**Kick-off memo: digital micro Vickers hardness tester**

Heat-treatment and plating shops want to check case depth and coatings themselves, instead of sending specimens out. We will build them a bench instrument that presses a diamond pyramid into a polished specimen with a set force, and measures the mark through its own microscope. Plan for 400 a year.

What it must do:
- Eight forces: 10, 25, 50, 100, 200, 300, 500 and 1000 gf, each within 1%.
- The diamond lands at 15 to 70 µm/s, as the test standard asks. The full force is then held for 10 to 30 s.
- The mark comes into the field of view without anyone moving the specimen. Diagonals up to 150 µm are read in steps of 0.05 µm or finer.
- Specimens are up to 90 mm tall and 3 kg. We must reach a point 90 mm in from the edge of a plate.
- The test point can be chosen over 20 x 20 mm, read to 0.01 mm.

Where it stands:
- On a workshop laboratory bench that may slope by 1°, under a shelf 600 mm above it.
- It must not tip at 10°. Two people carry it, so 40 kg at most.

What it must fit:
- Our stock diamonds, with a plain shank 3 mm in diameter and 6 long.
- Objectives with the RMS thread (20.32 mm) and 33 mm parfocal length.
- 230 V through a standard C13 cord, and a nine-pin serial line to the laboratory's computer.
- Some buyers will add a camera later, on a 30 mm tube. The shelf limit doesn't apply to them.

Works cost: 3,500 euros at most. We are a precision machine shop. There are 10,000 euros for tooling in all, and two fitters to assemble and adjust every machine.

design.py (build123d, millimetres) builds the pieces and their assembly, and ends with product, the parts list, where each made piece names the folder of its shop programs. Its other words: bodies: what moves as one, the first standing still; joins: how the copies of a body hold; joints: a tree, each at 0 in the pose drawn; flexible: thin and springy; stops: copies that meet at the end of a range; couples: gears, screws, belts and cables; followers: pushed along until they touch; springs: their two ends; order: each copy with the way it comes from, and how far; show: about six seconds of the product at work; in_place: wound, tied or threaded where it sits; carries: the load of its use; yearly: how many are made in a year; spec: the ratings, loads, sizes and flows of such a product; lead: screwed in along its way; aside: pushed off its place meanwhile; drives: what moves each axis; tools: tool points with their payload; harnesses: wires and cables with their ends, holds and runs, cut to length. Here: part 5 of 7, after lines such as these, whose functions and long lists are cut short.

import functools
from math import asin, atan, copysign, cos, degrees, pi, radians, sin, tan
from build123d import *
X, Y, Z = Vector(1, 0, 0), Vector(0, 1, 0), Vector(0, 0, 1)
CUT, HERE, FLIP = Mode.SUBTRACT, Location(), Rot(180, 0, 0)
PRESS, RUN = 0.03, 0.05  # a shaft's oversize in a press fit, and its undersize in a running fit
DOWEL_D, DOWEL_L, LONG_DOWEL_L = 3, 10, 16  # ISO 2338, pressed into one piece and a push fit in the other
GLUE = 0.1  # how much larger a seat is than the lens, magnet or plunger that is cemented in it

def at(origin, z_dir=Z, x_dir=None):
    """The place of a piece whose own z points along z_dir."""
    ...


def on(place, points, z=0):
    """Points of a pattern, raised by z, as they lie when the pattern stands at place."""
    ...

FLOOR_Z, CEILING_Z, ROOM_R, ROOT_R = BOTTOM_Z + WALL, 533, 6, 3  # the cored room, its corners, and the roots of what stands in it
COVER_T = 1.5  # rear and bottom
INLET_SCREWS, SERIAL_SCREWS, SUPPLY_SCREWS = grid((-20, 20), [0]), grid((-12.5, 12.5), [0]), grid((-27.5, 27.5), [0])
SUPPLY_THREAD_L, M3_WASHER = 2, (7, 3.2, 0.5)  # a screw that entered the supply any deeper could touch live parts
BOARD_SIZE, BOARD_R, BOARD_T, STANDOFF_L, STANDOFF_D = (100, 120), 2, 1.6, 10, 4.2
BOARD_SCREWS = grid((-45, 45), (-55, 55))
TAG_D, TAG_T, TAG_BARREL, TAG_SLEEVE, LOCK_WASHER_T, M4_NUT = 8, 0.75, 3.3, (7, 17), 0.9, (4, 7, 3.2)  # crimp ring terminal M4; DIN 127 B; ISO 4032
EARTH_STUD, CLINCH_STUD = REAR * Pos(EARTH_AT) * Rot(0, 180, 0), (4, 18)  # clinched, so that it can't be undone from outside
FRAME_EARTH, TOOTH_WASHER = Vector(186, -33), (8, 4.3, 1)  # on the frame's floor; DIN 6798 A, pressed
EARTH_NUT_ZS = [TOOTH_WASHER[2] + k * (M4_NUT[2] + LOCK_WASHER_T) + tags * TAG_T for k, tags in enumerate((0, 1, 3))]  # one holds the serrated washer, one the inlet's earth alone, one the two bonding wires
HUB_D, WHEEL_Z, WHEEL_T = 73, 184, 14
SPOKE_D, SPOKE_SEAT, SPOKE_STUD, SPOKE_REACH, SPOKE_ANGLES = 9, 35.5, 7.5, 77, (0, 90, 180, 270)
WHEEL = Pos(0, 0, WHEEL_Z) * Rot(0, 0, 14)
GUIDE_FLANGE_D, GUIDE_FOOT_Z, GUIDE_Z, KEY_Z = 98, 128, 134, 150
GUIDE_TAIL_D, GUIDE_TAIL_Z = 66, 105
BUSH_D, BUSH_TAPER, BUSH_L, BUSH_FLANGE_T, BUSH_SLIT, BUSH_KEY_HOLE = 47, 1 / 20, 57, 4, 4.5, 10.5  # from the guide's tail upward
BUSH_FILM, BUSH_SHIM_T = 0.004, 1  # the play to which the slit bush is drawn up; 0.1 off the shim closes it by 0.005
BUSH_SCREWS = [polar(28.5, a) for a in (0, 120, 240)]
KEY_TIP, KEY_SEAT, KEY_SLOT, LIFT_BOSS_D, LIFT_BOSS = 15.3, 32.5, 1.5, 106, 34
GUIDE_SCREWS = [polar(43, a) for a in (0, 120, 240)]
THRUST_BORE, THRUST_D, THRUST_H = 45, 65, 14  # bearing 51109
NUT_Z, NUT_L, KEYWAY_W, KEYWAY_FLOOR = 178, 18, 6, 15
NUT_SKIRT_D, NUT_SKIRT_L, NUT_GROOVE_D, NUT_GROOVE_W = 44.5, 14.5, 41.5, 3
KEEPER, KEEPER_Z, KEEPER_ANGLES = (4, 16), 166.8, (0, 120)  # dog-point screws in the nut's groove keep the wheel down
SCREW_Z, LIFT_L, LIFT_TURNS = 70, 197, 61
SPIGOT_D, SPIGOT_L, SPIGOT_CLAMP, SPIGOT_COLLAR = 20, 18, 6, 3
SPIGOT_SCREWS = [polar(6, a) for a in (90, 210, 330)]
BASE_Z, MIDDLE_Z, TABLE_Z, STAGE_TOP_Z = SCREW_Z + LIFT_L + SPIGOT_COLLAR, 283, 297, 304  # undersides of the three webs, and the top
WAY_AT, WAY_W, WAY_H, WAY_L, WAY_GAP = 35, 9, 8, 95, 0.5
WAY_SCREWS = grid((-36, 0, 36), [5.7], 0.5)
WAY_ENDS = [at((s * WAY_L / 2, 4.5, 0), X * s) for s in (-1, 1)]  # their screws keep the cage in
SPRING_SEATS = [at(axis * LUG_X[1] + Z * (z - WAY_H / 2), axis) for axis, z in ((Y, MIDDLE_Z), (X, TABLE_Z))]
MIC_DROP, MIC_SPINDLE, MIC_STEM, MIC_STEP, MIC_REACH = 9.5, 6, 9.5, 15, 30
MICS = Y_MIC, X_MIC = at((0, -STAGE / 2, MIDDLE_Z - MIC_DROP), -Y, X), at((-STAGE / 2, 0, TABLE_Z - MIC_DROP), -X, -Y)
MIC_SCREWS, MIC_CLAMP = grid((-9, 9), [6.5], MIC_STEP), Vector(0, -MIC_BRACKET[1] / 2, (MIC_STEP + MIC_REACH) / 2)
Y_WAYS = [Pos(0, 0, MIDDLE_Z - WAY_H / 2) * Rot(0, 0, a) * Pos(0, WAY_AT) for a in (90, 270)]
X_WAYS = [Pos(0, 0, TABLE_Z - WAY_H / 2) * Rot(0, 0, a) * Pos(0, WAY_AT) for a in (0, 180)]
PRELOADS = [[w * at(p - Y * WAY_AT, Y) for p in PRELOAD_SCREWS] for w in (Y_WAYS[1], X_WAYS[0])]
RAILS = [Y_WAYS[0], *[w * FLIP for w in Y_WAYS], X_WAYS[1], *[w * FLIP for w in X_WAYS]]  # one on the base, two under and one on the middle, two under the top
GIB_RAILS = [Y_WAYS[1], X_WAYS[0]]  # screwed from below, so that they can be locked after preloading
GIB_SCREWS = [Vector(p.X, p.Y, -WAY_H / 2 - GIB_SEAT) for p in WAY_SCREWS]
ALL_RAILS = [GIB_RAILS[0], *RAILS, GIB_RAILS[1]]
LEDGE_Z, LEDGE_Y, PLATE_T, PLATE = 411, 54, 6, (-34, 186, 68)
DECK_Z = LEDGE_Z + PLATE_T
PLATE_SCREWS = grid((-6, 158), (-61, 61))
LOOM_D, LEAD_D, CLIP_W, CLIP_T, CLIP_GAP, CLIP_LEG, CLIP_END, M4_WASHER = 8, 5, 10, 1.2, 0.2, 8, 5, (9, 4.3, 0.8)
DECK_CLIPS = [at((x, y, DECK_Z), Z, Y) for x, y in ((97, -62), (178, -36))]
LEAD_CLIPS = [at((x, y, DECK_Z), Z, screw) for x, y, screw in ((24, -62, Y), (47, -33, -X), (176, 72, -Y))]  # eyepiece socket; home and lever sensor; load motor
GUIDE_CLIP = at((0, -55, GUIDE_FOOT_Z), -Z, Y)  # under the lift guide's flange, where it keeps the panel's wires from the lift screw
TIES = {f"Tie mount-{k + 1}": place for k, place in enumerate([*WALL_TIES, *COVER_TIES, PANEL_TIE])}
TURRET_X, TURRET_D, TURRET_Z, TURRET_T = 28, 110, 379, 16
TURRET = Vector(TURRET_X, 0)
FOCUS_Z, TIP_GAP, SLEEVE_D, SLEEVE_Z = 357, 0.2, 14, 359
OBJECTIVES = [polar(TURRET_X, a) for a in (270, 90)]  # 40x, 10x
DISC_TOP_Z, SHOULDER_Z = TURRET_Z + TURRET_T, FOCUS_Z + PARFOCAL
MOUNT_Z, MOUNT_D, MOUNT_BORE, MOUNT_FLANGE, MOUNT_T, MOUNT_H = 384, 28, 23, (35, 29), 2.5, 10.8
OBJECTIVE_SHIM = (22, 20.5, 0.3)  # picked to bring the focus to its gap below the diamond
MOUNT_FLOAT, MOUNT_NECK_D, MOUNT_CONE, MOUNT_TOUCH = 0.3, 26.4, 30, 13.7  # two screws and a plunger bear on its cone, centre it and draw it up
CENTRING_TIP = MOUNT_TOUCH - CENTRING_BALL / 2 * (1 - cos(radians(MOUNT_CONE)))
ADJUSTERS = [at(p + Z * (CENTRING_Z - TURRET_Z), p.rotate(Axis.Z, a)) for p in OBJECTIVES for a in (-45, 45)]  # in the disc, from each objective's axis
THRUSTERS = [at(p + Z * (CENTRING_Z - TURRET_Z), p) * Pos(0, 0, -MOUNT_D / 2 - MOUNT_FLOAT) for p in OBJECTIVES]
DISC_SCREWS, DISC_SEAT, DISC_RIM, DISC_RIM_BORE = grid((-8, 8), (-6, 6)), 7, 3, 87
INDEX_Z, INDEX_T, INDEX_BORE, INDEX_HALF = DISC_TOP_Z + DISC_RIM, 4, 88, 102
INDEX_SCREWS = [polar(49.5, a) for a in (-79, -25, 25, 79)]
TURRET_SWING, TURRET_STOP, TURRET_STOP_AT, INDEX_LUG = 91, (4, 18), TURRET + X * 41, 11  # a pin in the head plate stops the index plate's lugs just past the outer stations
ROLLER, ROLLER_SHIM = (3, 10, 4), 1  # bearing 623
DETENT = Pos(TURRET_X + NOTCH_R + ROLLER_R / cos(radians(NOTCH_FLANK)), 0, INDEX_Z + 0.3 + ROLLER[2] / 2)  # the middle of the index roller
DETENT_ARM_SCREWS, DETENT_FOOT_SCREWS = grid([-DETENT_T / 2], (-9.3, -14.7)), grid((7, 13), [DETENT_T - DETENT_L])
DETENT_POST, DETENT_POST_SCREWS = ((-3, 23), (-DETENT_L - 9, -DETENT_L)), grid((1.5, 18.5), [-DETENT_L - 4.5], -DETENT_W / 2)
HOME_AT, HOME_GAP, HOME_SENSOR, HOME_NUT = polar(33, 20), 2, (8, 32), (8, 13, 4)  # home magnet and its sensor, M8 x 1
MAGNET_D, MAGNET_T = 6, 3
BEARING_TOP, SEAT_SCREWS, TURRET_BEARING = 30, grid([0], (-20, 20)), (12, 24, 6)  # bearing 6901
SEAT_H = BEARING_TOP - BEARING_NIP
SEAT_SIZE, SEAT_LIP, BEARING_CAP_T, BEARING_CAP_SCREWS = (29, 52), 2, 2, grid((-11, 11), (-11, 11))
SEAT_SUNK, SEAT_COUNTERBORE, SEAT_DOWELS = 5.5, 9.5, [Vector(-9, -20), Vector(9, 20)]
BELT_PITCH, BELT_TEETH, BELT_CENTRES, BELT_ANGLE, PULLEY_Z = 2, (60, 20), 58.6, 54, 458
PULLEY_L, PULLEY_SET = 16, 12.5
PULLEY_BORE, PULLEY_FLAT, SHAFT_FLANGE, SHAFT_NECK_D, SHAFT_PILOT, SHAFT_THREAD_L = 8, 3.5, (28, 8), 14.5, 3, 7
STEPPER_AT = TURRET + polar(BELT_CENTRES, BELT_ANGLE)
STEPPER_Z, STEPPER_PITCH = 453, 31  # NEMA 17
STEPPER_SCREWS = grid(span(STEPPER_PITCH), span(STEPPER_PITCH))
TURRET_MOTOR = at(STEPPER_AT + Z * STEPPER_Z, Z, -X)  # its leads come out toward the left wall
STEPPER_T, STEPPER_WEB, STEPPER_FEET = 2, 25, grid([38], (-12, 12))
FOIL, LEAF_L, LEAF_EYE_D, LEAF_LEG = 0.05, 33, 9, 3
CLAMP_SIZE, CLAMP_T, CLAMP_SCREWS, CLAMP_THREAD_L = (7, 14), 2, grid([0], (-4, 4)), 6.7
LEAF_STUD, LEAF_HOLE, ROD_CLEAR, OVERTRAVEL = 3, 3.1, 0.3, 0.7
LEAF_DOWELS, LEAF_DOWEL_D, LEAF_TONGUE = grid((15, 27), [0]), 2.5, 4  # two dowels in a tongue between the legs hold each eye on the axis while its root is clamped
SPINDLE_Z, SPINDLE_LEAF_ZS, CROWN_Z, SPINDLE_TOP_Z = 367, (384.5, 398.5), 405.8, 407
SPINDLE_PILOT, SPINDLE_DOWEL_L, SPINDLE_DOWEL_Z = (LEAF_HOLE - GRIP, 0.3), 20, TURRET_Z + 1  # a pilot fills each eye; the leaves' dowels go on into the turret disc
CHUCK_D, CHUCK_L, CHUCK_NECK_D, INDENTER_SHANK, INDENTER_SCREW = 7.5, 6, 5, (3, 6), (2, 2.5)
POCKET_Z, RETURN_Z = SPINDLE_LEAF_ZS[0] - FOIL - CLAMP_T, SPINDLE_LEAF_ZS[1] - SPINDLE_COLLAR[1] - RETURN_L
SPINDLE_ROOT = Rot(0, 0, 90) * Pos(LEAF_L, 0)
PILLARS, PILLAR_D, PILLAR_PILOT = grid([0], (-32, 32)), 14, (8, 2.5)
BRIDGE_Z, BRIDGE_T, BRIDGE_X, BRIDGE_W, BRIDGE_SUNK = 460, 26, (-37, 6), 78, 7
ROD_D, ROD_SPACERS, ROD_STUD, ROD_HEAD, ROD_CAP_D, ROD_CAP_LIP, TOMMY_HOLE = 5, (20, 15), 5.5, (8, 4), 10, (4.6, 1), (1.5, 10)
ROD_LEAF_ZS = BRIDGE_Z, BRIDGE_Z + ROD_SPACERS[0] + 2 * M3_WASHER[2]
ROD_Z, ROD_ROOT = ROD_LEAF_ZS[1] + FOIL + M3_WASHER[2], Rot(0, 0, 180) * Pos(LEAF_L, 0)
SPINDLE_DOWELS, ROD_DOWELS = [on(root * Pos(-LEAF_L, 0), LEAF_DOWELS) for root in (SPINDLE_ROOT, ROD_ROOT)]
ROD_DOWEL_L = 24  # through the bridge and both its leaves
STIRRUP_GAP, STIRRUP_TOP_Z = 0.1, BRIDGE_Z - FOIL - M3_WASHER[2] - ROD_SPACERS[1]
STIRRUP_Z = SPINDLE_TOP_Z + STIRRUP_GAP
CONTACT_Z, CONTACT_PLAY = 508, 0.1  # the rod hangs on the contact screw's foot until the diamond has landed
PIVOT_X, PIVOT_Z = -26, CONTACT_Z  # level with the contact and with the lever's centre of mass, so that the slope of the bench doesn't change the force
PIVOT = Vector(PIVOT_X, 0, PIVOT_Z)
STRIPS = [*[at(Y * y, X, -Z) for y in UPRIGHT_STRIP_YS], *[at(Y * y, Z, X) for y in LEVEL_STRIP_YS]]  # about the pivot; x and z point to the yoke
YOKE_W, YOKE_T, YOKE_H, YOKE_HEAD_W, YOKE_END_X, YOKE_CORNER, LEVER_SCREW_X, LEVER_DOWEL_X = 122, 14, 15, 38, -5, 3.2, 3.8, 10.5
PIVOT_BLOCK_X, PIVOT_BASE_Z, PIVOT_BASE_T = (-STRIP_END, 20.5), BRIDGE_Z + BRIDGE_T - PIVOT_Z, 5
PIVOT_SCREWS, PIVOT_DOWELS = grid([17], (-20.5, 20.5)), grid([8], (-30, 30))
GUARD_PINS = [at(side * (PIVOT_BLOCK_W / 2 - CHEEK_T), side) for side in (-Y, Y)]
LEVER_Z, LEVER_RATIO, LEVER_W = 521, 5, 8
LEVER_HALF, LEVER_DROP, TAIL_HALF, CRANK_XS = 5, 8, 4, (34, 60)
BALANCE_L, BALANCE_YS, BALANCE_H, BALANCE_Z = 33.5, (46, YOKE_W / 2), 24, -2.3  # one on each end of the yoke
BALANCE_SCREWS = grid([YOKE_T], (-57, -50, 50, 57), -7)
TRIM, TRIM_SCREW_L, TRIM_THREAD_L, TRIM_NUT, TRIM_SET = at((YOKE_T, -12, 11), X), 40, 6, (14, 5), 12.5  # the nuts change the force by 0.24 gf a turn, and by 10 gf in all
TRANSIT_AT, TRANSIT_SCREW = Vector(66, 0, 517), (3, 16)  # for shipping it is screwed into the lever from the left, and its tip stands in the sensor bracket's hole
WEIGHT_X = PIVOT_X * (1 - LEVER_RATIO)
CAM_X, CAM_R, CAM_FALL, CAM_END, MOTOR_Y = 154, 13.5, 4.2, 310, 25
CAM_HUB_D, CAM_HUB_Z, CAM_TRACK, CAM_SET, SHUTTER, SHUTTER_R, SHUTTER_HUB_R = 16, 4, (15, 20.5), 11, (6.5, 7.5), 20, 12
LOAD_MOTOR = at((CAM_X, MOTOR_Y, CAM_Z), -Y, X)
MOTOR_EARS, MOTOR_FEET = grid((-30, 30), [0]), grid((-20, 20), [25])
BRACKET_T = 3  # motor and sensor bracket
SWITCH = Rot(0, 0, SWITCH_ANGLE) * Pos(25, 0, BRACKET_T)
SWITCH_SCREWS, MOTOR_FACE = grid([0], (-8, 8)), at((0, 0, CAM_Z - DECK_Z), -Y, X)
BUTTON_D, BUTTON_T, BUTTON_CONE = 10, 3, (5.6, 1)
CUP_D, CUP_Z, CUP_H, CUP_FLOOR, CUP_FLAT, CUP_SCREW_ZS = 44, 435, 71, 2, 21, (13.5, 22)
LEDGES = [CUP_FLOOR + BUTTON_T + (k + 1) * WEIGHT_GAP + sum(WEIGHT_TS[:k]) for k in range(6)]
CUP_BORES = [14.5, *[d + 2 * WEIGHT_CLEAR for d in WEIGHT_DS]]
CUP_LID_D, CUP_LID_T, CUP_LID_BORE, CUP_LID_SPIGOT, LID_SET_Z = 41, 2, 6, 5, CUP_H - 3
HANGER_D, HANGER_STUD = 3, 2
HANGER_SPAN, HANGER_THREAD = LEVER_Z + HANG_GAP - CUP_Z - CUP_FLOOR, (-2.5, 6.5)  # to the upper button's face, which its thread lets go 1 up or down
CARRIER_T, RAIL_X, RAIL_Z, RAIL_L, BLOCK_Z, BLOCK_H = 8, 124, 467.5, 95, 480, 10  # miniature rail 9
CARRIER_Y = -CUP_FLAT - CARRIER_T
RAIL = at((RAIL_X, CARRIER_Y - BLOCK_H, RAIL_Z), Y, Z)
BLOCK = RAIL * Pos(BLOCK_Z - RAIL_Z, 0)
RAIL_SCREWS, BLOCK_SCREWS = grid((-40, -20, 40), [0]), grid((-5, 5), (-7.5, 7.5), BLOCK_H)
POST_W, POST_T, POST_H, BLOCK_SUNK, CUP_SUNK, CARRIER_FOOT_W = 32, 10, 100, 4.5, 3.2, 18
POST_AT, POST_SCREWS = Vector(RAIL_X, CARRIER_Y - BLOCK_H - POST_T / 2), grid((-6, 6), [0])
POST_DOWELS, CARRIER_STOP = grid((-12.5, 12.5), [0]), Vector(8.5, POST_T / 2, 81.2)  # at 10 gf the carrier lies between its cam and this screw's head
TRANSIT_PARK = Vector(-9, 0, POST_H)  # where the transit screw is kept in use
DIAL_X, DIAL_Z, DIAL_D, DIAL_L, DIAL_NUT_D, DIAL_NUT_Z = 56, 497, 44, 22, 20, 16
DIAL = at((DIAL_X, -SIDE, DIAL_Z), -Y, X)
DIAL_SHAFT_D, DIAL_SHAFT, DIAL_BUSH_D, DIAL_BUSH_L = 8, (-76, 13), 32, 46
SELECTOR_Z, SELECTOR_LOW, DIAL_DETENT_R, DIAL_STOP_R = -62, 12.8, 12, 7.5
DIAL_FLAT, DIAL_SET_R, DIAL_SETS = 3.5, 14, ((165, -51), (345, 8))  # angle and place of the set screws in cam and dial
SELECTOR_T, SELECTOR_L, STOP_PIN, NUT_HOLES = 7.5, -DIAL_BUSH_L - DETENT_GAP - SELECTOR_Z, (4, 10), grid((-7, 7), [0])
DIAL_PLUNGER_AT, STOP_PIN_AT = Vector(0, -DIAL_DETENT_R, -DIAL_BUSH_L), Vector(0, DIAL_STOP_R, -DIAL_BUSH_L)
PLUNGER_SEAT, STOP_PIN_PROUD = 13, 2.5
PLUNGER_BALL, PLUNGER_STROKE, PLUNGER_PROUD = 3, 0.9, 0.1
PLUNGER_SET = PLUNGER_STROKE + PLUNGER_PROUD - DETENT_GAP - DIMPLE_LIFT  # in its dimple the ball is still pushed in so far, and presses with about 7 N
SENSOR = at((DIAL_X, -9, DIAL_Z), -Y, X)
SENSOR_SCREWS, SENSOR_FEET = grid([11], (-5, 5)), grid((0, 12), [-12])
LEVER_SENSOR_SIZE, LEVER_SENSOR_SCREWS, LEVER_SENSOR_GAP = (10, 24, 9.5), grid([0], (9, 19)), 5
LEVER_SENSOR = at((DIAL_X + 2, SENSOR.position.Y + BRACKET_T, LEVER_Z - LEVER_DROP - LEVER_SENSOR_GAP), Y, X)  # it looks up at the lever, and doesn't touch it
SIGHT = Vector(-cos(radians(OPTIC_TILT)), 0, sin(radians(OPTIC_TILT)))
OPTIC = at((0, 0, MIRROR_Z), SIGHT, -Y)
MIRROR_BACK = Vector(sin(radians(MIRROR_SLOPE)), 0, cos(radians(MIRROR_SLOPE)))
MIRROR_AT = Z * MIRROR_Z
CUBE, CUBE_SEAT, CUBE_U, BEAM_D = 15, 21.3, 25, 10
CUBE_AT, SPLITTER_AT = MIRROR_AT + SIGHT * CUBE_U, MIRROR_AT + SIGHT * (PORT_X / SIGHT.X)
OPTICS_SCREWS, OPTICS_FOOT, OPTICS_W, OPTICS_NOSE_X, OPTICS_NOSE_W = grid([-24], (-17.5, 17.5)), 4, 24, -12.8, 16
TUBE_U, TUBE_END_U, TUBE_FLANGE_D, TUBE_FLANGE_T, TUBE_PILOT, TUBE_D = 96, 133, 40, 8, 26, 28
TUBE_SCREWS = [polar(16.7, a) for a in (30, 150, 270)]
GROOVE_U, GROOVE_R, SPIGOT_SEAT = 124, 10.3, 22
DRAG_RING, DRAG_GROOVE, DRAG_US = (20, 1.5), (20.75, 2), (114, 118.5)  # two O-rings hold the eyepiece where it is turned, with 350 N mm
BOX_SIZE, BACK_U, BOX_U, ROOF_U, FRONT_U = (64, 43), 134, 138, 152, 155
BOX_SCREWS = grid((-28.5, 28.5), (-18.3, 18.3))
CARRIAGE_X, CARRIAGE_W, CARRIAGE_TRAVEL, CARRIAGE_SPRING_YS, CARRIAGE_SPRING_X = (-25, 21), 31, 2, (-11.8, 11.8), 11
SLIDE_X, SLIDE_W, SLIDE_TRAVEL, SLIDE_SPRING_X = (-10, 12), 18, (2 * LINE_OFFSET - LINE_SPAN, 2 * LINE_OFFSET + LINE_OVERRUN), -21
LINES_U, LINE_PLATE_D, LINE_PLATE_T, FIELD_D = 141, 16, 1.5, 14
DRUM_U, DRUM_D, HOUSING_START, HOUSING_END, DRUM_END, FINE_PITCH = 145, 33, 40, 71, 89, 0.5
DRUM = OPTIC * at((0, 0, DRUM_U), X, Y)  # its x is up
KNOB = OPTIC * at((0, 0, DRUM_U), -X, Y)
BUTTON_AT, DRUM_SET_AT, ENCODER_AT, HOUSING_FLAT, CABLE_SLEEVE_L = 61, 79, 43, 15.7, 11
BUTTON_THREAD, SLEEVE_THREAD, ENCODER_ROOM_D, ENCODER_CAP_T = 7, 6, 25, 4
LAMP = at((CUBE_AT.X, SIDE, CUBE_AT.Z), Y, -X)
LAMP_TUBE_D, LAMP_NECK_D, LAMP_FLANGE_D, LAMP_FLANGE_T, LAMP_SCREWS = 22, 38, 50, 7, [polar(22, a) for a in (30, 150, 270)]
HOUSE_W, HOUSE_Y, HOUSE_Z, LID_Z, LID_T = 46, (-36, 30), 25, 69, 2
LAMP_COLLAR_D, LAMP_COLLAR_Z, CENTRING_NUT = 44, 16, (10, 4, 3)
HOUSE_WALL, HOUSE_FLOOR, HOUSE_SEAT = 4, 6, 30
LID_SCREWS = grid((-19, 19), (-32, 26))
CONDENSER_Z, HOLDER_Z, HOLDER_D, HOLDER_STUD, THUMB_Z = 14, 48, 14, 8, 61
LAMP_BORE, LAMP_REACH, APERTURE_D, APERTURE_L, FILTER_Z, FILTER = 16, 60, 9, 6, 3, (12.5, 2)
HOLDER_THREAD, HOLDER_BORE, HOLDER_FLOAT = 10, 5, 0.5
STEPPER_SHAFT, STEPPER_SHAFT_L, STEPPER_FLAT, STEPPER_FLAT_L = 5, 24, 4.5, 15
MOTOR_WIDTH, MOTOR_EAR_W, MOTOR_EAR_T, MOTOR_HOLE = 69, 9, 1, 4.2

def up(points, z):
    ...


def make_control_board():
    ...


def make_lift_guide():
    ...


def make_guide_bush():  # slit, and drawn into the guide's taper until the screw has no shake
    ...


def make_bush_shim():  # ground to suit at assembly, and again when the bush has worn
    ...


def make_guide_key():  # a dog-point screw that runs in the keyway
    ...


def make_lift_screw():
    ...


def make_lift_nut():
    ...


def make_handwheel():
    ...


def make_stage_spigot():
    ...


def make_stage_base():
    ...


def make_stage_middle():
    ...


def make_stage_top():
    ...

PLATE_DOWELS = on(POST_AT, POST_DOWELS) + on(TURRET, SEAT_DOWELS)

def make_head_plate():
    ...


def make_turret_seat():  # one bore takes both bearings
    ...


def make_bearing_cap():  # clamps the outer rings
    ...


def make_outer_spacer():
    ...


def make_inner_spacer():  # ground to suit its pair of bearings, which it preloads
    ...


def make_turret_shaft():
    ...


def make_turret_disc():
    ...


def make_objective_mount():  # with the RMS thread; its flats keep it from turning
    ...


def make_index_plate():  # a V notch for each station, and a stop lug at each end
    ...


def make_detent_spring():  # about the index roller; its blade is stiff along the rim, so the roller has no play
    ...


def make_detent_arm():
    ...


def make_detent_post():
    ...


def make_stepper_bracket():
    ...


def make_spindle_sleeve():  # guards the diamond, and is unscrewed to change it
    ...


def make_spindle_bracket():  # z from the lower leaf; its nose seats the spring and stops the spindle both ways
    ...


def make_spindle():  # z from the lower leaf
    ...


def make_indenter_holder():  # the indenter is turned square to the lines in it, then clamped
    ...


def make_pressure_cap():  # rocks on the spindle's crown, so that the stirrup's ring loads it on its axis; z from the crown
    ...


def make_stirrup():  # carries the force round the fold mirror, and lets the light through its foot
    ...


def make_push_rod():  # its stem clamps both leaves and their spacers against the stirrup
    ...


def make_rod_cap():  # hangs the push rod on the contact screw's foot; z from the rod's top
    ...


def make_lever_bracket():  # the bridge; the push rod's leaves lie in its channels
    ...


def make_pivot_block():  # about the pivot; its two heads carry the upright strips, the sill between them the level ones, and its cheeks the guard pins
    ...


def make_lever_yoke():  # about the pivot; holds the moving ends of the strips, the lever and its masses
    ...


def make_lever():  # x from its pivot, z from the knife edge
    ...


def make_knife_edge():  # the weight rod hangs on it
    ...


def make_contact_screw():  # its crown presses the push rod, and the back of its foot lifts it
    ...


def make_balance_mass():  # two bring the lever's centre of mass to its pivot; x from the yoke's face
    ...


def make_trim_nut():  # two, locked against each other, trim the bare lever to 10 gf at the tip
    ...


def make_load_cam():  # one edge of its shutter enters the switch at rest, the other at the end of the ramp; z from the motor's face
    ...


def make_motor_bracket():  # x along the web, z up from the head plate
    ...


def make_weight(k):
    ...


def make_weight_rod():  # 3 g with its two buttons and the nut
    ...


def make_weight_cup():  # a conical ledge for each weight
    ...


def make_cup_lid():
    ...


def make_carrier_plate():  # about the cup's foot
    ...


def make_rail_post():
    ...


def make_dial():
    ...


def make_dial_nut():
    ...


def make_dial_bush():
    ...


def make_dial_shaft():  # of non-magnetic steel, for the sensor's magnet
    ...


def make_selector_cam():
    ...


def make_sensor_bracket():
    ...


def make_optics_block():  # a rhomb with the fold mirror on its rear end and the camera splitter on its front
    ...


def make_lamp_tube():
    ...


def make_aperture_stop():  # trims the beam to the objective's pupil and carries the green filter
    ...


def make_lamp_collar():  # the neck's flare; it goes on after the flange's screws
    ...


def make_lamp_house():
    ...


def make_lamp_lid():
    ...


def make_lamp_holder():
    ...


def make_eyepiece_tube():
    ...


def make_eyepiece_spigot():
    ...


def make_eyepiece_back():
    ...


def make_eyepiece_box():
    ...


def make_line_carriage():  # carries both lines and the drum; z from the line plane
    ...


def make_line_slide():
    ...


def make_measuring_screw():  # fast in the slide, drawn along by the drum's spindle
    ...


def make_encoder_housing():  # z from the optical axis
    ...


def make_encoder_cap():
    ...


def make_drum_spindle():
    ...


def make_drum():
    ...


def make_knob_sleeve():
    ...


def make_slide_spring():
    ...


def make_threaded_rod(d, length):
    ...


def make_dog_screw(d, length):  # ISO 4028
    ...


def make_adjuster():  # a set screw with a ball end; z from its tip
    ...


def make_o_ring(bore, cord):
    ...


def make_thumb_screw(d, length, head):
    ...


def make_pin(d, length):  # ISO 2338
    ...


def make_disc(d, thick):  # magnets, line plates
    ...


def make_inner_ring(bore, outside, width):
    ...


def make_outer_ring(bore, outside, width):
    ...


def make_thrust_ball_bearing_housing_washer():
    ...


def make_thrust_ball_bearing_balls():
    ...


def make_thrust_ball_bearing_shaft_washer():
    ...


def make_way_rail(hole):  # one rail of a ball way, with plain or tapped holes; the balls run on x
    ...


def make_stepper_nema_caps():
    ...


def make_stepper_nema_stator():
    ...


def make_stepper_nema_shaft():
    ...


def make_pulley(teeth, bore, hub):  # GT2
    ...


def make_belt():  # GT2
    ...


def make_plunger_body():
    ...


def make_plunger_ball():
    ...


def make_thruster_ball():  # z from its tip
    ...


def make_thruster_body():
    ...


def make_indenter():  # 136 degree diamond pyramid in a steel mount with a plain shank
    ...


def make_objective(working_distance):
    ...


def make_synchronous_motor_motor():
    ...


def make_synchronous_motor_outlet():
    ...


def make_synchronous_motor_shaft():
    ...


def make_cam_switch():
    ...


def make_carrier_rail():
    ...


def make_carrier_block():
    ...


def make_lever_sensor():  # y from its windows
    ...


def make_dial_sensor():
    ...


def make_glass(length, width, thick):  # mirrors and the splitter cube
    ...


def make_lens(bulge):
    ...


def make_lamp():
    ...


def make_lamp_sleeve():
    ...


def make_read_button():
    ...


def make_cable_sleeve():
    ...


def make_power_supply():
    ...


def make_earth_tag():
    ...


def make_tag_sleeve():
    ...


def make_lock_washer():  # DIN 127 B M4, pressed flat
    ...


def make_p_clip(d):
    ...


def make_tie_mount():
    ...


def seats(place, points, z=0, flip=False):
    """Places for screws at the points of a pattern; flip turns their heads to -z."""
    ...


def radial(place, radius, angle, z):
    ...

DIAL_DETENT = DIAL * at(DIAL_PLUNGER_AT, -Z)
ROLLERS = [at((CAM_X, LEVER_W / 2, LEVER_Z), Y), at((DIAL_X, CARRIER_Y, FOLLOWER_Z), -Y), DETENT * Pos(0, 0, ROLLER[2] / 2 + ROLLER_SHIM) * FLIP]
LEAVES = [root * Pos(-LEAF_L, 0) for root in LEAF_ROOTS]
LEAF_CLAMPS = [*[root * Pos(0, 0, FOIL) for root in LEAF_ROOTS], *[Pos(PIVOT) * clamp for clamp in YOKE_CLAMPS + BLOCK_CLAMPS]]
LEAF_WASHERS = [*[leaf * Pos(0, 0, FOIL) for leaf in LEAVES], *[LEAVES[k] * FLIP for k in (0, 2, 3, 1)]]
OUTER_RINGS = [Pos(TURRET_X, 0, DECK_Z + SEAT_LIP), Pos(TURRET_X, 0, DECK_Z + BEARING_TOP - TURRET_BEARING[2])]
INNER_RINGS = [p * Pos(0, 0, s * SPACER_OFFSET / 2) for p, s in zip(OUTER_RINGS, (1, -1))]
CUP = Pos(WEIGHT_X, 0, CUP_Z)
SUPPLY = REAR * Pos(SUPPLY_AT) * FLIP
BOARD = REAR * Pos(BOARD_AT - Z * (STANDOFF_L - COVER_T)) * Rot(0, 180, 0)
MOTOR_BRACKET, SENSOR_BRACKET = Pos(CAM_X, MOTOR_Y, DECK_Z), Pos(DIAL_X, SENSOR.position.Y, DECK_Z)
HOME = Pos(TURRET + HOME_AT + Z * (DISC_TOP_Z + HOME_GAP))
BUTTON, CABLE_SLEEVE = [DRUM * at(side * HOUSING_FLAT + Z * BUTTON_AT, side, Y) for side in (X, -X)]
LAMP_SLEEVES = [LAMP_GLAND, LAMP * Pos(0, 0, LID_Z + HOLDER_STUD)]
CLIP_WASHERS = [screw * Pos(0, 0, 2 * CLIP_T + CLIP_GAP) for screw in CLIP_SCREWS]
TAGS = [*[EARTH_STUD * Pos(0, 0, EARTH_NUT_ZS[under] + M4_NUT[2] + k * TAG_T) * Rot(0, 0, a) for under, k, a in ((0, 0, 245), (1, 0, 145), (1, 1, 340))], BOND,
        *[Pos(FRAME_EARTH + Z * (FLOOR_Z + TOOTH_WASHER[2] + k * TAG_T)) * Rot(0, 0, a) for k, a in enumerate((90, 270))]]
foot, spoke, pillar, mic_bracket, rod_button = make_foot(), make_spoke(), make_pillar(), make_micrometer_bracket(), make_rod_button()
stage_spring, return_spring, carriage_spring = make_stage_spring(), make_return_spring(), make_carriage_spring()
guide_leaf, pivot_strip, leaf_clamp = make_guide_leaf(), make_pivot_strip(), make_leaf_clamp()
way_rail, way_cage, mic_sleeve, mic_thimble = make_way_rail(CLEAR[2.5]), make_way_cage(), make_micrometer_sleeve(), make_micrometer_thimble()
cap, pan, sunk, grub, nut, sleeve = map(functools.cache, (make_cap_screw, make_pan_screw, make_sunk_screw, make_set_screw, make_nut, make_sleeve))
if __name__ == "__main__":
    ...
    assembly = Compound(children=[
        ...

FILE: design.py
        *[EARTH_STUD * Pos(0, 0, z) * nut(*M4_NUT) for z in EARTH_NUT_ZS],  # Earth nut
        *[p * make_earth_tag() for p in TAGS],  # Earth tag
        *[p * make_tag_sleeve() for p in TAGS],  # Tag sleeve
        *[TAGS[k] * Pos(0, 0, TAG_T) * make_lock_washer() for k in (0, 2, 3, 5)],  # Lock washer
        *[p * sleeve(*TOOTH_WASHER) for p in (Pos(FRAME_EARTH + Z * FLOOR_Z), EARTH_STUD)],  # Tooth washer
        *[p * make_tie_mount() for p in TIES.values()],  # Tie mount
        SUPPLY * make_power_supply(),  # Power supply-1
        *[p * sleeve(*M3_WASHER) for p in seats(SUPPLY, SUPPLY_SCREWS, -COVER_T, True)],  # Supply washer
        *[p * pan(3, 4) for p in seats(SUPPLY, SUPPLY_SCREWS, -COVER_T - M3_WASHER[2], True)],  # Supply screw
        BOARD * make_control_board(),  # Control board-1
        *[p * sleeve(STANDOFF_D, 3, STANDOFF_L) for p in seats(BOARD, BOARD_SCREWS, -STANDOFF_L)],  # Standoff
        *[p * pan(3, 6) for p in seats(BOARD, BOARD_SCREWS, BOARD_T)],  # Board screw

        Pos(0, 0, GUIDE_Z) * make_lift_guide(),  # Lift guide-1
        *[p * cap(5, 16) for p in seats(HERE, GUIDE_SCREWS, GUIDE_FOOT_Z, True)],  # Guide screw
        radial(HERE, KEY_TIP, 90, KEY_Z) * make_guide_key(),  # Guide key-1
        Pos(0, 0, WHEEL_Z - THRUST_H) * make_thrust_ball_bearing_housing_washer(),  # Thrust housing washer-1
        Pos(0, 0, WHEEL_Z - THRUST_H) * make_thrust_ball_bearing_balls(),  # Thrust balls-1
        Pos(0, 0, WHEEL_Z - THRUST_H) * make_thrust_ball_bearing_shaft_washer(),  # Thrust shaft washer-1
        Pos(0, 0, NUT_Z) * make_lift_nut(),  # Lift nut-1
        WHEEL * make_handwheel(),  # Handwheel-1
        *[radial(WHEEL, SPOKE_SEAT, a, WHEEL_T / 2) * spoke for a in SPOKE_ANGLES],  # Spoke
        Pos(0, 0, SCREW_Z) * make_lift_screw(),  # Lift screw-1
        Pos(0, 0, GUIDE_TAIL_Z) * make_guide_bush(),  # Guide bush-1
        Pos(0, 0, GUIDE_TAIL_Z - BUSH_SHIM_T) * make_bush_shim(),  # Bush shim-1
        *[p * cap(4, 12) for p in seats(HERE, BUSH_SCREWS, GUIDE_TAIL_Z - BUSH_SHIM_T - BUSH_FLANGE_T, True)],  # Bush screw
        *[radial(HERE, NUT_GROOVE_D / 2 + 0.2 + KEEPER[1], a, KEEPER_Z) * make_dog_screw(*KEEPER) for a in KEEPER_ANGLES],  # Keeper screw
        radial(HERE, SPIGOT_D / 2 + 8, 0, SCREW_Z + LIFT_L - SPIGOT_CLAMP) * grub(5, 8),  # Spigot screw-1

        Pos(0, 0, BASE_Z) * make_stage_spigot(),  # Stage spigot-1
        Pos(0, 0, BASE_Z) * make_stage_base(),  # Stage base-1
        *[p * sunk(3, 12) for p in seats(HERE, SPIGOT_SCREWS, MIDDLE_Z - WAY_H - WAY_GAP)],  # Base screw
        Pos(0, 0, MIDDLE_Z) * make_stage_middle(),  # Stage middle-1
        Pos(0, 0, TABLE_Z) * make_stage_top(),  # Stage top-1
        *[p * way_rail for p in RAILS],  # Way rail
        *[p * way_cage for p in Y_WAYS + X_WAYS],  # Way cage
        *[p * cap(2.5, 8) for rail in RAILS for p in seats(rail, WAY_SCREWS)],  # Way screw
        *[p * make_way_rail(2.5) for p in GIB_RAILS],  # Gib rail
        *[p * cap(2.5, 6) for rail in GIB_RAILS for p in seats(rail, GIB_SCREWS, 0, True)],  # Gib screw
        *[rail * end * pan(3, 4) for rail in ALL_RAILS for end in WAY_ENDS],  # Cage screw
        *[p * grub(3, 6) for screws in PRELOADS for p in screws],  # Preload screw
        *[p * stage_spring for p in SPRING_SEATS],  # Stage spring
        *[p * mic_bracket for p in MICS],  # Micrometer bracket
        *[p * cap(2.5, 20) for mic in MICS for p in seats(mic, MIC_SCREWS)],  # Bracket screw
        *[p * mic_sleeve for p in MICS],  # Micrometer sleeve
        *[p * mic_thimble for p in MICS],  # Micrometer thimble
        *[radial(p, MIC_STEM / 2 + 5, 270, MIC_CLAMP.Z) * grub(3, 5) for p in MICS],  # Micrometer screw

        Pos(0, 0, LEDGE_Z) * make_head_plate(),  # Head plate-1
        *[p * cap(5, 14) for p in seats(HERE, PLATE_SCREWS, DECK_Z)],  # Plate screw
        *[TAGS[k] * Pos(0, 0, TAG_T + LOCK_WASHER_T) * pan(4, 8) for k in (3, 5)],  # Earth screw
        *[p * make_p_clip(LOOM_D) for p in (*DECK_CLIPS, GUIDE_CLIP)],  # Deck clip
        *[p * make_p_clip(LEAD_D) for p in LEAD_CLIPS],  # Lead clip
        *[p * sleeve(*M4_WASHER) for p in CLIP_WASHERS],  # Clip washer
        *[p * Pos(0, 0, M4_WASHER[2]) * pan(4, 8) for p in CLIP_WASHERS],  # Clip screw
        Pos(TURRET_X, 0, DECK_Z) * make_turret_seat(),  # Turret seat-1
        *[p * cap(5, 30) for p in seats(TURRET, SEAT_SCREWS, DECK_Z + SEAT_H - SEAT_SUNK)],  # Seat screw
        *[p * make_outer_ring(*TURRET_BEARING) for p in OUTER_RINGS],  # Turret bearing outer
        *[p * make_inner_ring(*TURRET_BEARING) for p in INNER_RINGS],  # Turret bearing inner
        OUTER_RINGS[0] * Pos(0, 0, TURRET_BEARING[2]) * make_outer_spacer(),  # Outer spacer-1
        INNER_RINGS[0] * Pos(0, 0, TURRET_BEARING[2]) * make_inner_spacer(),  # Inner spacer-1
        Pos(TURRET_X, 0, DECK_Z + BEARING_TOP) * make_bearing_cap(),  # Bearing cap-1
        *[p * pan(3, 8) for p in seats(TURRET, BEARING_CAP_SCREWS, DECK_Z + BEARING_TOP + BEARING_CAP_T)],  # Bearing cap screw
        Pos(TURRET_X, 0, DISC_TOP_Z) * make_turret_shaft(),  # Turret shaft-1
        INNER_RINGS[1] * Pos(0, 0, TURRET_BEARING[2]) * sleeve(16, 12, 1),  # Turret shim-1
        INNER_RINGS[1] * Pos(0, 0, TURRET_BEARING[2] + 1) * nut(10, 16, 5),  # Turret nut-1
        Pos(TURRET_X, 0, TURRET_Z) * make_turret_disc(),  # Turret disc-1
        *[p * cap(4, 16) for p in seats(TURRET, DISC_SCREWS, TURRET_Z + DISC_SEAT, True)],  # Disc screw
        Pos(TURRET_X, 0, INDEX_Z) * make_index_plate(),  # Index plate-1
        *[p * sunk(3, 10) for p in seats(TURRET, INDEX_SCREWS, INDEX_Z + INDEX_T)],  # Index screw
        DETENT * make_detent_post(),  # Detent post-1
        *[p * sunk(3, 20) for p in seats(DETENT, DETENT_POST_SCREWS, 0, True)],  # Detent post screw
        DETENT * make_detent_spring(),  # Detent spring-1
        DETENT * make_detent_arm(),  # Detent arm-1
        *[DETENT * at(p, side) * cap(2.5, 6) for points, side in ((DETENT_ARM_SCREWS, -X), (DETENT_FOOT_SCREWS, Y)) for p in points],  # Detent screw
        DIAL_DETENT * Pos(0, 0, PLUNGER_PROUD) * make_plunger_body(),  # Plunger body-1
        DIAL_DETENT * Pos(0, 0, PLUNGER_PROUD - PLUNGER_SET) * make_plunger_ball(),  # Plunger ball-1
        *[Pos(p) * make_pin(DOWEL_D, DOWEL_L) for p in up(PLATE_DOWELS, LEDGE_Z) + on(PIVOT, PIVOT_DOWELS, PIVOT_BASE_Z - PLATE_T)],  # Dowel
        Pos(TURRET_STOP_AT + Z * (DECK_Z - TURRET_STOP[1])) * make_pin(*TURRET_STOP),  # Turret stop pin-1
        Pos(TURRET + HOME_AT + Z * (DISC_TOP_Z - MAGNET_T)) * make_disc(MAGNET_D, MAGNET_T),  # Magnet-1
        HOME * make_pin(*HOME_SENSOR),  # Home sensor-1
        *[Pos(TURRET + HOME_AT + Z * z) * nut(*HOME_NUT) for z in (DECK_Z, LEDGE_Z - HOME_NUT[2])],  # Home sensor nut
        *[p * make_objective_mount() for p in seats(TURRET, OBJECTIVES, MOUNT_Z)],  # Objective mount
        *[Pos(TURRET_X, 0, TURRET_Z) * p * Pos(0, 0, CENTRING_TIP) * make_adjuster() for p in ADJUSTERS],  # Mount screw
        *[Pos(TURRET_X, 0, TURRET_Z) * p * make_thruster_body() for p in THRUSTERS],  # Mount plunger body
        *[Pos(TURRET_X, 0, TURRET_Z) * p * Pos(0, 0, MOUNT_D / 2 + MOUNT_FLOAT - CENTRING_TIP) * make_thruster_ball() for p in THRUSTERS],  # Mount plunger ball
        *[p * sleeve(*OBJECTIVE_SHIM) for p in seats(TURRET, OBJECTIVES, SHOULDER_Z)],  # Objective shim
        Pos(TURRET + OBJECTIVES[0] + Z * SHOULDER_Z) * make_objective(0.6),  # Objective 40x-1
        Pos(TURRET + OBJECTIVES[1] + Z * SHOULDER_Z) * make_objective(6.5),  # Objective 10x-1
        Pos(STEPPER_AT + Z * DECK_Z) * make_stepper_bracket(),  # Stepper bracket-1
        TURRET_MOTOR * make_stepper_nema_caps(),  # Turret motor case-1
        TURRET_MOTOR * make_stepper_nema_stator(),  # Turret motor stator-1
        TURRET_MOTOR * Rot(0, 0, 90) * make_stepper_nema_shaft(),  # Turret motor shaft-1
        *[p * pan(3, 6) for p in seats(STEPPER_AT, STEPPER_SCREWS, STEPPER_Z + STEPPER_T)],  # Stepper screw
        Pos(TURRET_X, 0, PULLEY_Z) * make_pulley(BELT_TEETH[0], PULLEY_BORE, 25),  # Turret pulley-1
        Pos(STEPPER_AT + Z * PULLEY_Z) * make_pulley(BELT_TEETH[1], STEPPER_SHAFT, 16),  # Motor pulley-1
        *[radial(Pos(p), flat + 6, 0, PULLEY_Z + PULLEY_SET) * grub(3, 6) for p, flat in ((TURRET, PULLEY_FLAT), (STEPPER_AT, STEPPER_FLAT - STEPPER_SHAFT / 2))],  # Pulley screw
        Pos(TURRET_X, 0, PULLEY_Z + 1.5) * Rot(0, 0, BELT_ANGLE) * make_belt(),  # Belt-1
        *[p * cap(4, 8) for p in seats(STEPPER_AT, STEPPER_FEET, DECK_Z + STEPPER_T)],  # Deck screw
        *[p * cap(4, 8) for p in seats((DIAL_X, SENSOR.position.Y), SENSOR_FEET, DECK_Z + BRACKET_T)],  # Deck screw
        *[p * cap(4, 8) for p in seats((CAM_X, MOTOR_Y), MOTOR_FEET, DECK_Z + BRACKET_T)],  # Deck screw
        *[p * cap(4, 8) for p in seats(HERE, OPTICS_SCREWS, DECK_Z + OPTICS_FOOT)],  # Deck screw

        Pos(0, 0, SLEEVE_Z) * make_spindle_sleeve(),  # Spindle sleeve-1
        Pos(0, 0, SPINDLE_LEAF_ZS[0]) * make_spindle_bracket(),  # Spindle bracket-1
        Pos(0, 0, SPINDLE_LEAF_ZS[0]) * make_spindle(),  # Spindle-1
        LEAF_WASHERS[1] * Pos(0, 0, M3_WASHER[2]) * nut(3, 5.5, 2.4),  # Spindle nut-1
        Pos(0, 0, CROWN_Z) * make_pressure_cap(),  # Pressure cap-1
        Pos(0, 0, SPINDLE_Z) * make_indenter_holder(),  # Indenter holder-1
        Pos(0, 0, SPINDLE_Z) * Rot(0, 0, 45) * make_indenter(),  # Indenter-1
        radial(HERE, INDENTER_SHANK[0] / 2 + INDENTER_SCREW[1], 180, SPINDLE_Z + CHUCK_L / 2) * grub(*INDENTER_SCREW),  # Indenter screw-1
        Pos(0, 0, RETURN_Z) * return_spring,  # Return spring-1
        *[p * guide_leaf for p in LEAVES],  # Guide leaf
        *[Pos(p) * make_pin(LEAF_DOWEL_D, SPINDLE_DOWEL_L) for p in up(SPINDLE_DOWELS, SPINDLE_DOWEL_Z)],  # Spindle dowel
        *[Pos(p) * make_pin(LEAF_DOWEL_D, ROD_DOWEL_L) for p in up(ROD_DOWELS, (sum(ROD_LEAF_ZS) - ROD_DOWEL_L) / 2)],  # Bridge dowel
        *[p * sleeve(*M3_WASHER) for p in LEAF_WASHERS],  # Leaf washer
        *[Pos(PIVOT) * p * Pos(0, 0, -FOIL / 2) * pivot_strip for p in STRIPS],  # Pivot strip
        *[p * leaf_clamp for p in LEAF_CLAMPS],  # Leaf clamp
        *[p * cap(2.5, 8) for clamp in LEAF_CLAMPS[1:] for p in seats(clamp, CLAMP_SCREWS, CLAMP_T)],  # Leaf screw
        *[p * pan(2.5, 12) for p in seats(SPINDLE_ROOT, CLAMP_SCREWS, TURRET_Z, True)],  # Spindle bracket screw
        Pos(0, 0, STIRRUP_Z) * make_stirrup(),  # Stirrup-1
        Pos(0, 0, ROD_Z) * make_push_rod(),  # Push rod-1
        Pos(0, 0, BRIDGE_Z + M3_WASHER[2]) * sleeve(ROD_D, LEAF_HOLE, ROD_SPACERS[0]),  # Rod spacer-1
        Pos(0, 0, STIRRUP_TOP_Z) * sleeve(ROD_D, LEAF_HOLE, ROD_SPACERS[1]),  # Stirrup spacer-1
        Pos(0, 0, CONTACT_Z) * make_rod_cap(),  # Rod cap-1
        *[p * pillar for p in seats(HERE, PILLARS, DECK_Z)],  # Pillar
        *[p * cap(5, 14) for p in seats(HERE, PILLARS, LEDGE_Z, True)],  # Plate screw
        Pos(0, 0, BRIDGE_Z) * make_lever_bracket(),  # Lever bracket-1
        *[p * cap(5, 30) for p in seats(HERE, PILLARS, BRIDGE_Z + BRIDGE_T - BRIDGE_SUNK)],  # Bridge screw
        Pos(PIVOT_X, 0, LEVER_Z) * make_lever(),  # Lever-1
        Pos(WEIGHT_X, 0, LEVER_Z) * make_knife_edge(),  # Knife edge-1
        Pos(PIVOT) * make_pivot_block(),  # Pivot block-1
        *[p * cap(3, 12) for p in seats(PIVOT, PIVOT_SCREWS, PIVOT_BASE_Z + PIVOT_BASE_T)],  # Pivot block screw
        *[Pos(PIVOT) * p * make_pin(DOWEL_D, DOWEL_L) for p in GUARD_PINS],  # Guard pin
        Pos(PIVOT) * make_lever_yoke(),  # Lever yoke-1
        Pos(PIVOT_X + LEVER_SCREW_X, 0, LEVER_Z + LEVER_HALF) * cap(4, 16),  # Lever screw-1
        Pos(PIVOT_X + LEVER_DOWEL_X, 0, LEVER_Z + LEVER_HALF - LONG_DOWEL_L) * make_pin(DOWEL_D, LONG_DOWEL_L),  # Lever dowel-1
        Pos(0, 0, CONTACT_Z + CONTACT_PLAY) * make_contact_screw(),  # Contact screw-1
        Pos(0, 0, LEVER_Z + LEVER_HALF) * nut(*M4_NUT),  # Lock nut-1

        *[Pos(PIVOT + (YOKE_END_X, s * sum(BALANCE_YS) / 2, BALANCE_Z)) * make_balance_mass() for s in (-1, 1)],  # Balance mass
        *[at(PIVOT + p, X) * cap(3, 25) for p in BALANCE_SCREWS],  # Balance screw
        Pos(PIVOT) * TRIM * Pos(0, 0, TRIM_SCREW_L - TRIM_THREAD_L) * make_threaded_rod(3, TRIM_SCREW_L),  # Trim screw-1
        Pos(PIVOT) * TRIM * nut(3, 5.5, 2.4),  # Trim lock nut-1
        *[Pos(PIVOT) * TRIM * Pos(0, 0, TRIM_SET + k * TRIM_NUT[1]) * make_trim_nut() for k in (0, 1)],  # Trim nut
        *[p * sleeve(5, 3.1, ROLLER_SHIM) for p in ROLLERS],  # Roller shim
        *[p * Pos(0, 0, ROLLER_SHIM) * make_inner_ring(*ROLLER) for p in ROLLERS],  # Roller inner
        *[p * Pos(0, 0, ROLLER_SHIM) * make_outer_ring(*ROLLER) for p in ROLLERS],  # Roller outer
        *[p * Pos(0, 0, ROLLER_SHIM + ROLLER[2]) * cap(3, 12) for p in ROLLERS],  # Roller screw
        MOTOR_BRACKET * make_motor_bracket(),  # Motor bracket-1
        LOAD_MOTOR * make_synchronous_motor_motor(),  # Load motor case-1
        LOAD_MOTOR * make_synchronous_motor_outlet(),  # Load motor outlet-1
        LOAD_MOTOR * make_synchronous_motor_shaft(),  # Load motor shaft-1
        *[p * pan(4, 10) for p in seats(LOAD_MOTOR, MOTOR_EARS, -MOTOR_EAR_T, True)],  # Motor screw
        *[p * make_lock_washer() for p in seats(LOAD_MOTOR, MOTOR_EARS, BRACKET_T)],  # Lock washer
        *[p * nut(*M4_NUT) for p in seats(LOAD_MOTOR, MOTOR_EARS, BRACKET_T + LOCK_WASHER_T)],  # Motor nut
        LOAD_MOTOR * make_load_cam(),  # Load cam-1
        radial(LOAD_MOTOR, 8, 90, CAM_SET) * grub(4, 6),  # Load cam screw-1
        LOAD_MOTOR * SWITCH * make_cam_switch(),  # Cam switch-1
        *[p * pan(3, 5) for p in seats(LOAD_MOTOR * SWITCH, SWITCH_SCREWS, 2)],  # Sensor screw

        CUP * make_weight_cup(),  # Weight cup-1
        CUP * Pos(0, 0, CUP_H) * make_cup_lid(),  # Cup lid-1
        radial(CUP, CUP_BORES[-1] / 2 - RUN + 4, 90, LID_SET_Z) * grub(3, 4),  # Cup lid screw-1
        CUP * Pos(0, 0, CUP_FLOOR) * make_weight_rod(),  # Weight rod-1
        *[CUP * Pos(0, 0, CUP_FLOOR) * p * rod_button for p in (HERE, Pos(0, 0, HANGER_SPAN + BUTTON_T) * FLIP)],  # Rod button
        CUP * Pos(0, 0, CUP_FLOOR + HANGER_SPAN + BUTTON_T + BUTTON_CONE[1]) * nut(HANGER_STUD, 4, 1.6),  # Rod nut-1
        CUP * Pos(0, 0, LEDGES[0]) * make_weight(0),  # Weight A-1
        CUP * Pos(0, 0, LEDGES[1]) * make_weight(1),  # Weight B-1
        CUP * Pos(0, 0, LEDGES[2]) * make_weight(2),  # Weight C-1
        CUP * Pos(0, 0, LEDGES[3]) * make_weight(3),  # Weight D-1
        CUP * Pos(0, 0, LEDGES[4]) * make_weight(4),  # Weight E-1
        CUP * Pos(0, 0, LEDGES[5]) * make_weight(5),  # Weight F-1
        CUP * Pos(0, -CUP_FLAT) * make_carrier_plate(),  # Carrier plate-1
        *[CUP * at((0, CARRIER_Y + CUP_SUNK, z), -Y) * cap(3, 10) for z in CUP_SCREW_ZS],  # Cup screw
        Pos(POST_AT + Z * DECK_Z) * make_rail_post(),  # Rail post-1
        *[p * cap(4, 16) for p in seats(POST_AT, POST_SCREWS, LEDGE_Z, True)],  # Post screw
        at(POST_AT + CARRIER_STOP + Z * DECK_Z, Y) * cap(4, 8),  # Carrier stop screw-1
        Pos(POST_AT + TRANSIT_PARK + Z * DECK_Z) * make_thumb_screw(*TRANSIT_SCREW, 10),  # Transit screw-1
        RAIL * make_carrier_rail(),  # Carrier rail-1
        BLOCK * make_carrier_block(),  # Carrier block-1
        *[p * cap(3, 10) for p in seats(RAIL, RAIL_SCREWS, 3)],  # Rail screw
        *[p * cap(3, 6) for p in seats(BLOCK, BLOCK_SCREWS, CARRIER_T - BLOCK_SUNK)],  # Block screw
        DIAL * make_dial(),  # Dial-1
        DIAL * make_dial_bush(),  # Dial bush-1
        DIAL * make_dial_shaft(),  # Dial shaft-1
        DIAL * Pos(0, 0, DIAL_SHAFT[0] - MAGNET_T / 2) * make_disc(MAGNET_D, MAGNET_T),  # Dial magnet-1
        DIAL * Pos(0, 0, DIAL_NUT_Z) * Rot(0, 0, -25) * make_dial_nut(),  # Dial nut-1
        DIAL * Pos(0, 0, SELECTOR_Z) * make_selector_cam(),  # Selector cam-1
        *[radial(DIAL, DIAL_FLAT + 10, angle, z) * grub(4, 10) for angle, z in DIAL_SETS],  # Dial set screw
        DIAL * Pos(STOP_PIN_AT - Z * STOP_PIN_PROUD) * make_pin(*STOP_PIN),  # Stop pin-1
        SENSOR_BRACKET * make_sensor_bracket(),  # Sensor bracket-1
        SENSOR * make_dial_sensor(),  # Dial sensor-1
        *[p * pan(3, 5) for p in seats(SENSOR, SENSOR_SCREWS, BOARD_T)],  # Sensor screw
        LEVER_SENSOR * make_lever_sensor(),  # Lever sensor-1
        *[p * pan(3, 12) for p in seats(LEVER_SENSOR, LEVER_SENSOR_SCREWS, LEVER_SENSOR_SIZE[2])],  # Lever sensor screw

        Pos(0, 0, DECK_Z) * make_optics_block(),  # Optics block-1
        at(MIRROR_AT, MIRROR_BACK, Y) * make_glass(15, 20, 2),  # Fold mirror-1
        at(SPLITTER_AT, -MIRROR_BACK, Y) * make_glass(20, 24, 1),  # Camera splitter-1
        at(CUBE_AT - Y * CUBE / 2, Y, SIGHT) * make_glass(CUBE, CUBE, CUBE),  # Splitter cube-1
        LAMP * make_lamp_tube(),  # Lamp tube-1
        *[p * cap(2.5, 12) for p in seats(LAMP, LAMP_SCREWS, LAMP_FLANGE_T)],  # Lamp tube screw
        LAMP * Pos(0, 0, CONDENSER_Z) * make_lens(3.65),  # Condenser-1
        LAMP * Pos(0, 0, -LAMP_REACH) * make_aperture_stop(),  # Aperture stop-1
        LAMP * Pos(0, 0, FILTER_Z - LAMP_REACH) * make_disc(*FILTER),  # Green filter-1
        LAMP * make_lamp_collar(),  # Lamp collar-1
        LAMP * make_lamp_house(),  # Lamp house-1
        radial(LAMP, (HOUSE_SEAT - RUN) / 2 + 8, 180, HOUSE_Z + HOUSE_FLOOR / 2) * grub(3, 8),  # Lamp house screw-1
        LAMP * Pos(0, 0, LID_Z) * make_lamp_lid(),  # Lamp lid-1
        *[p * pan(2.5, 8) for p in seats(LAMP, LID_SCREWS, LID_Z + LID_T)],  # Lid screw
        LAMP * Pos(0, 0, HOLDER_Z) * make_lamp_holder(),  # Lamp holder-1
        LAMP * Pos(0, 0, HOLDER_Z) * FLIP * make_lamp(),  # Lamp-1
        LAMP * Pos(0, 0, LID_Z + LID_T) * sleeve(15, HOLDER_THREAD, 6),  # Lamp nut-1
        radial(LAMP, HOLDER_D / 2 + 25, 0, THUMB_Z) * make_thumb_screw(4, 25, 10),  # Centring screw-1
        radial(LAMP, HOUSE_W / 2, 0, THUMB_Z) * sleeve(*CENTRING_NUT),  # Centring nut-1
        *[p * make_lamp_sleeve() for p in LAMP_SLEEVES],  # Lamp sleeve

        OPTIC * Pos(0, 0, TUBE_U) * make_eyepiece_tube(),  # Eyepiece tube-1
        *[p * cap(2.5, 16) for p in seats(OPTIC, TUBE_SCREWS, TUBE_U + TUBE_FLANGE_T)],  # Tube screw
        radial(OPTIC, GROOVE_R + 6, 180, GROOVE_U) * make_thumb_screw(3, 6, 8),  # Friction screw-1
        OPTIC * Pos(0, 0, BACK_U) * make_eyepiece_spigot(),  # Eyepiece spigot-1
        *[OPTIC * Pos(0, 0, u) * make_o_ring(DRAG_GROOVE[0] - 0.3, DRAG_RING[1]) for u in DRAG_US],  # Friction ring
        OPTIC * Pos(0, 0, BACK_U) * make_eyepiece_back(),  # Eyepiece back-1
        OPTIC * Pos(0, 0, BOX_U) * make_eyepiece_box(),  # Eyepiece box-1
        *[p * cap(2.5, 10) for p in seats(OPTIC, BOX_SCREWS, BACK_U, True)],  # Box screw
        OPTIC * Pos(0, 0, LINES_U) * make_line_carriage(),  # Line carriage-1
        OPTIC * Pos(0, 0, LINES_U) * make_line_slide(),  # Line slide-1
        *[OPTIC * Pos(0, 0, LINES_U + z) * make_disc(LINE_PLATE_D, LINE_PLATE_T) for z in (-LINE_PLATE_T - GLUE, GLUE)],  # Line plate
        *[DRUM * Pos(y, 0, CARRIAGE_SPRING_X) * carriage_spring for y in CARRIAGE_SPRING_YS],  # Carriage spring
        DRUM * Pos(0, 0, SLIDE_SPRING_X) * make_slide_spring(),  # Slide spring-1
        DRUM * Pos(0, 0, SLIDE_X[1]) * make_measuring_screw(),  # Measuring screw-1
        DRUM * make_encoder_housing(),  # Encoder housing-1
        DRUM * Pos(0, 0, HOUSING_END - ENCODER_CAP_T) * make_encoder_cap(),  # Encoder cap-1
        DRUM * Pos(0, 0, ENCODER_AT) * sleeve(22, 12.1, 10),  # Encoder case-1
        DRUM * Pos(0, 0, ENCODER_AT + 0.5) * sleeve(12, 8, 11),  # Encoder rotor-1
        DRUM * make_drum_spindle(),  # Drum spindle-1
        DRUM * make_drum(),  # Drum-1
        radial(DRUM, 12.5, 180, DRUM_SET_AT) * grub(3, 10),  # Drum screw-1
        BUTTON * make_read_button(),  # Read button-1
        CABLE_SLEEVE * make_cable_sleeve(),  # Cable sleeve-1
        KNOB * make_knob_sleeve(),  # Knob sleeve-1
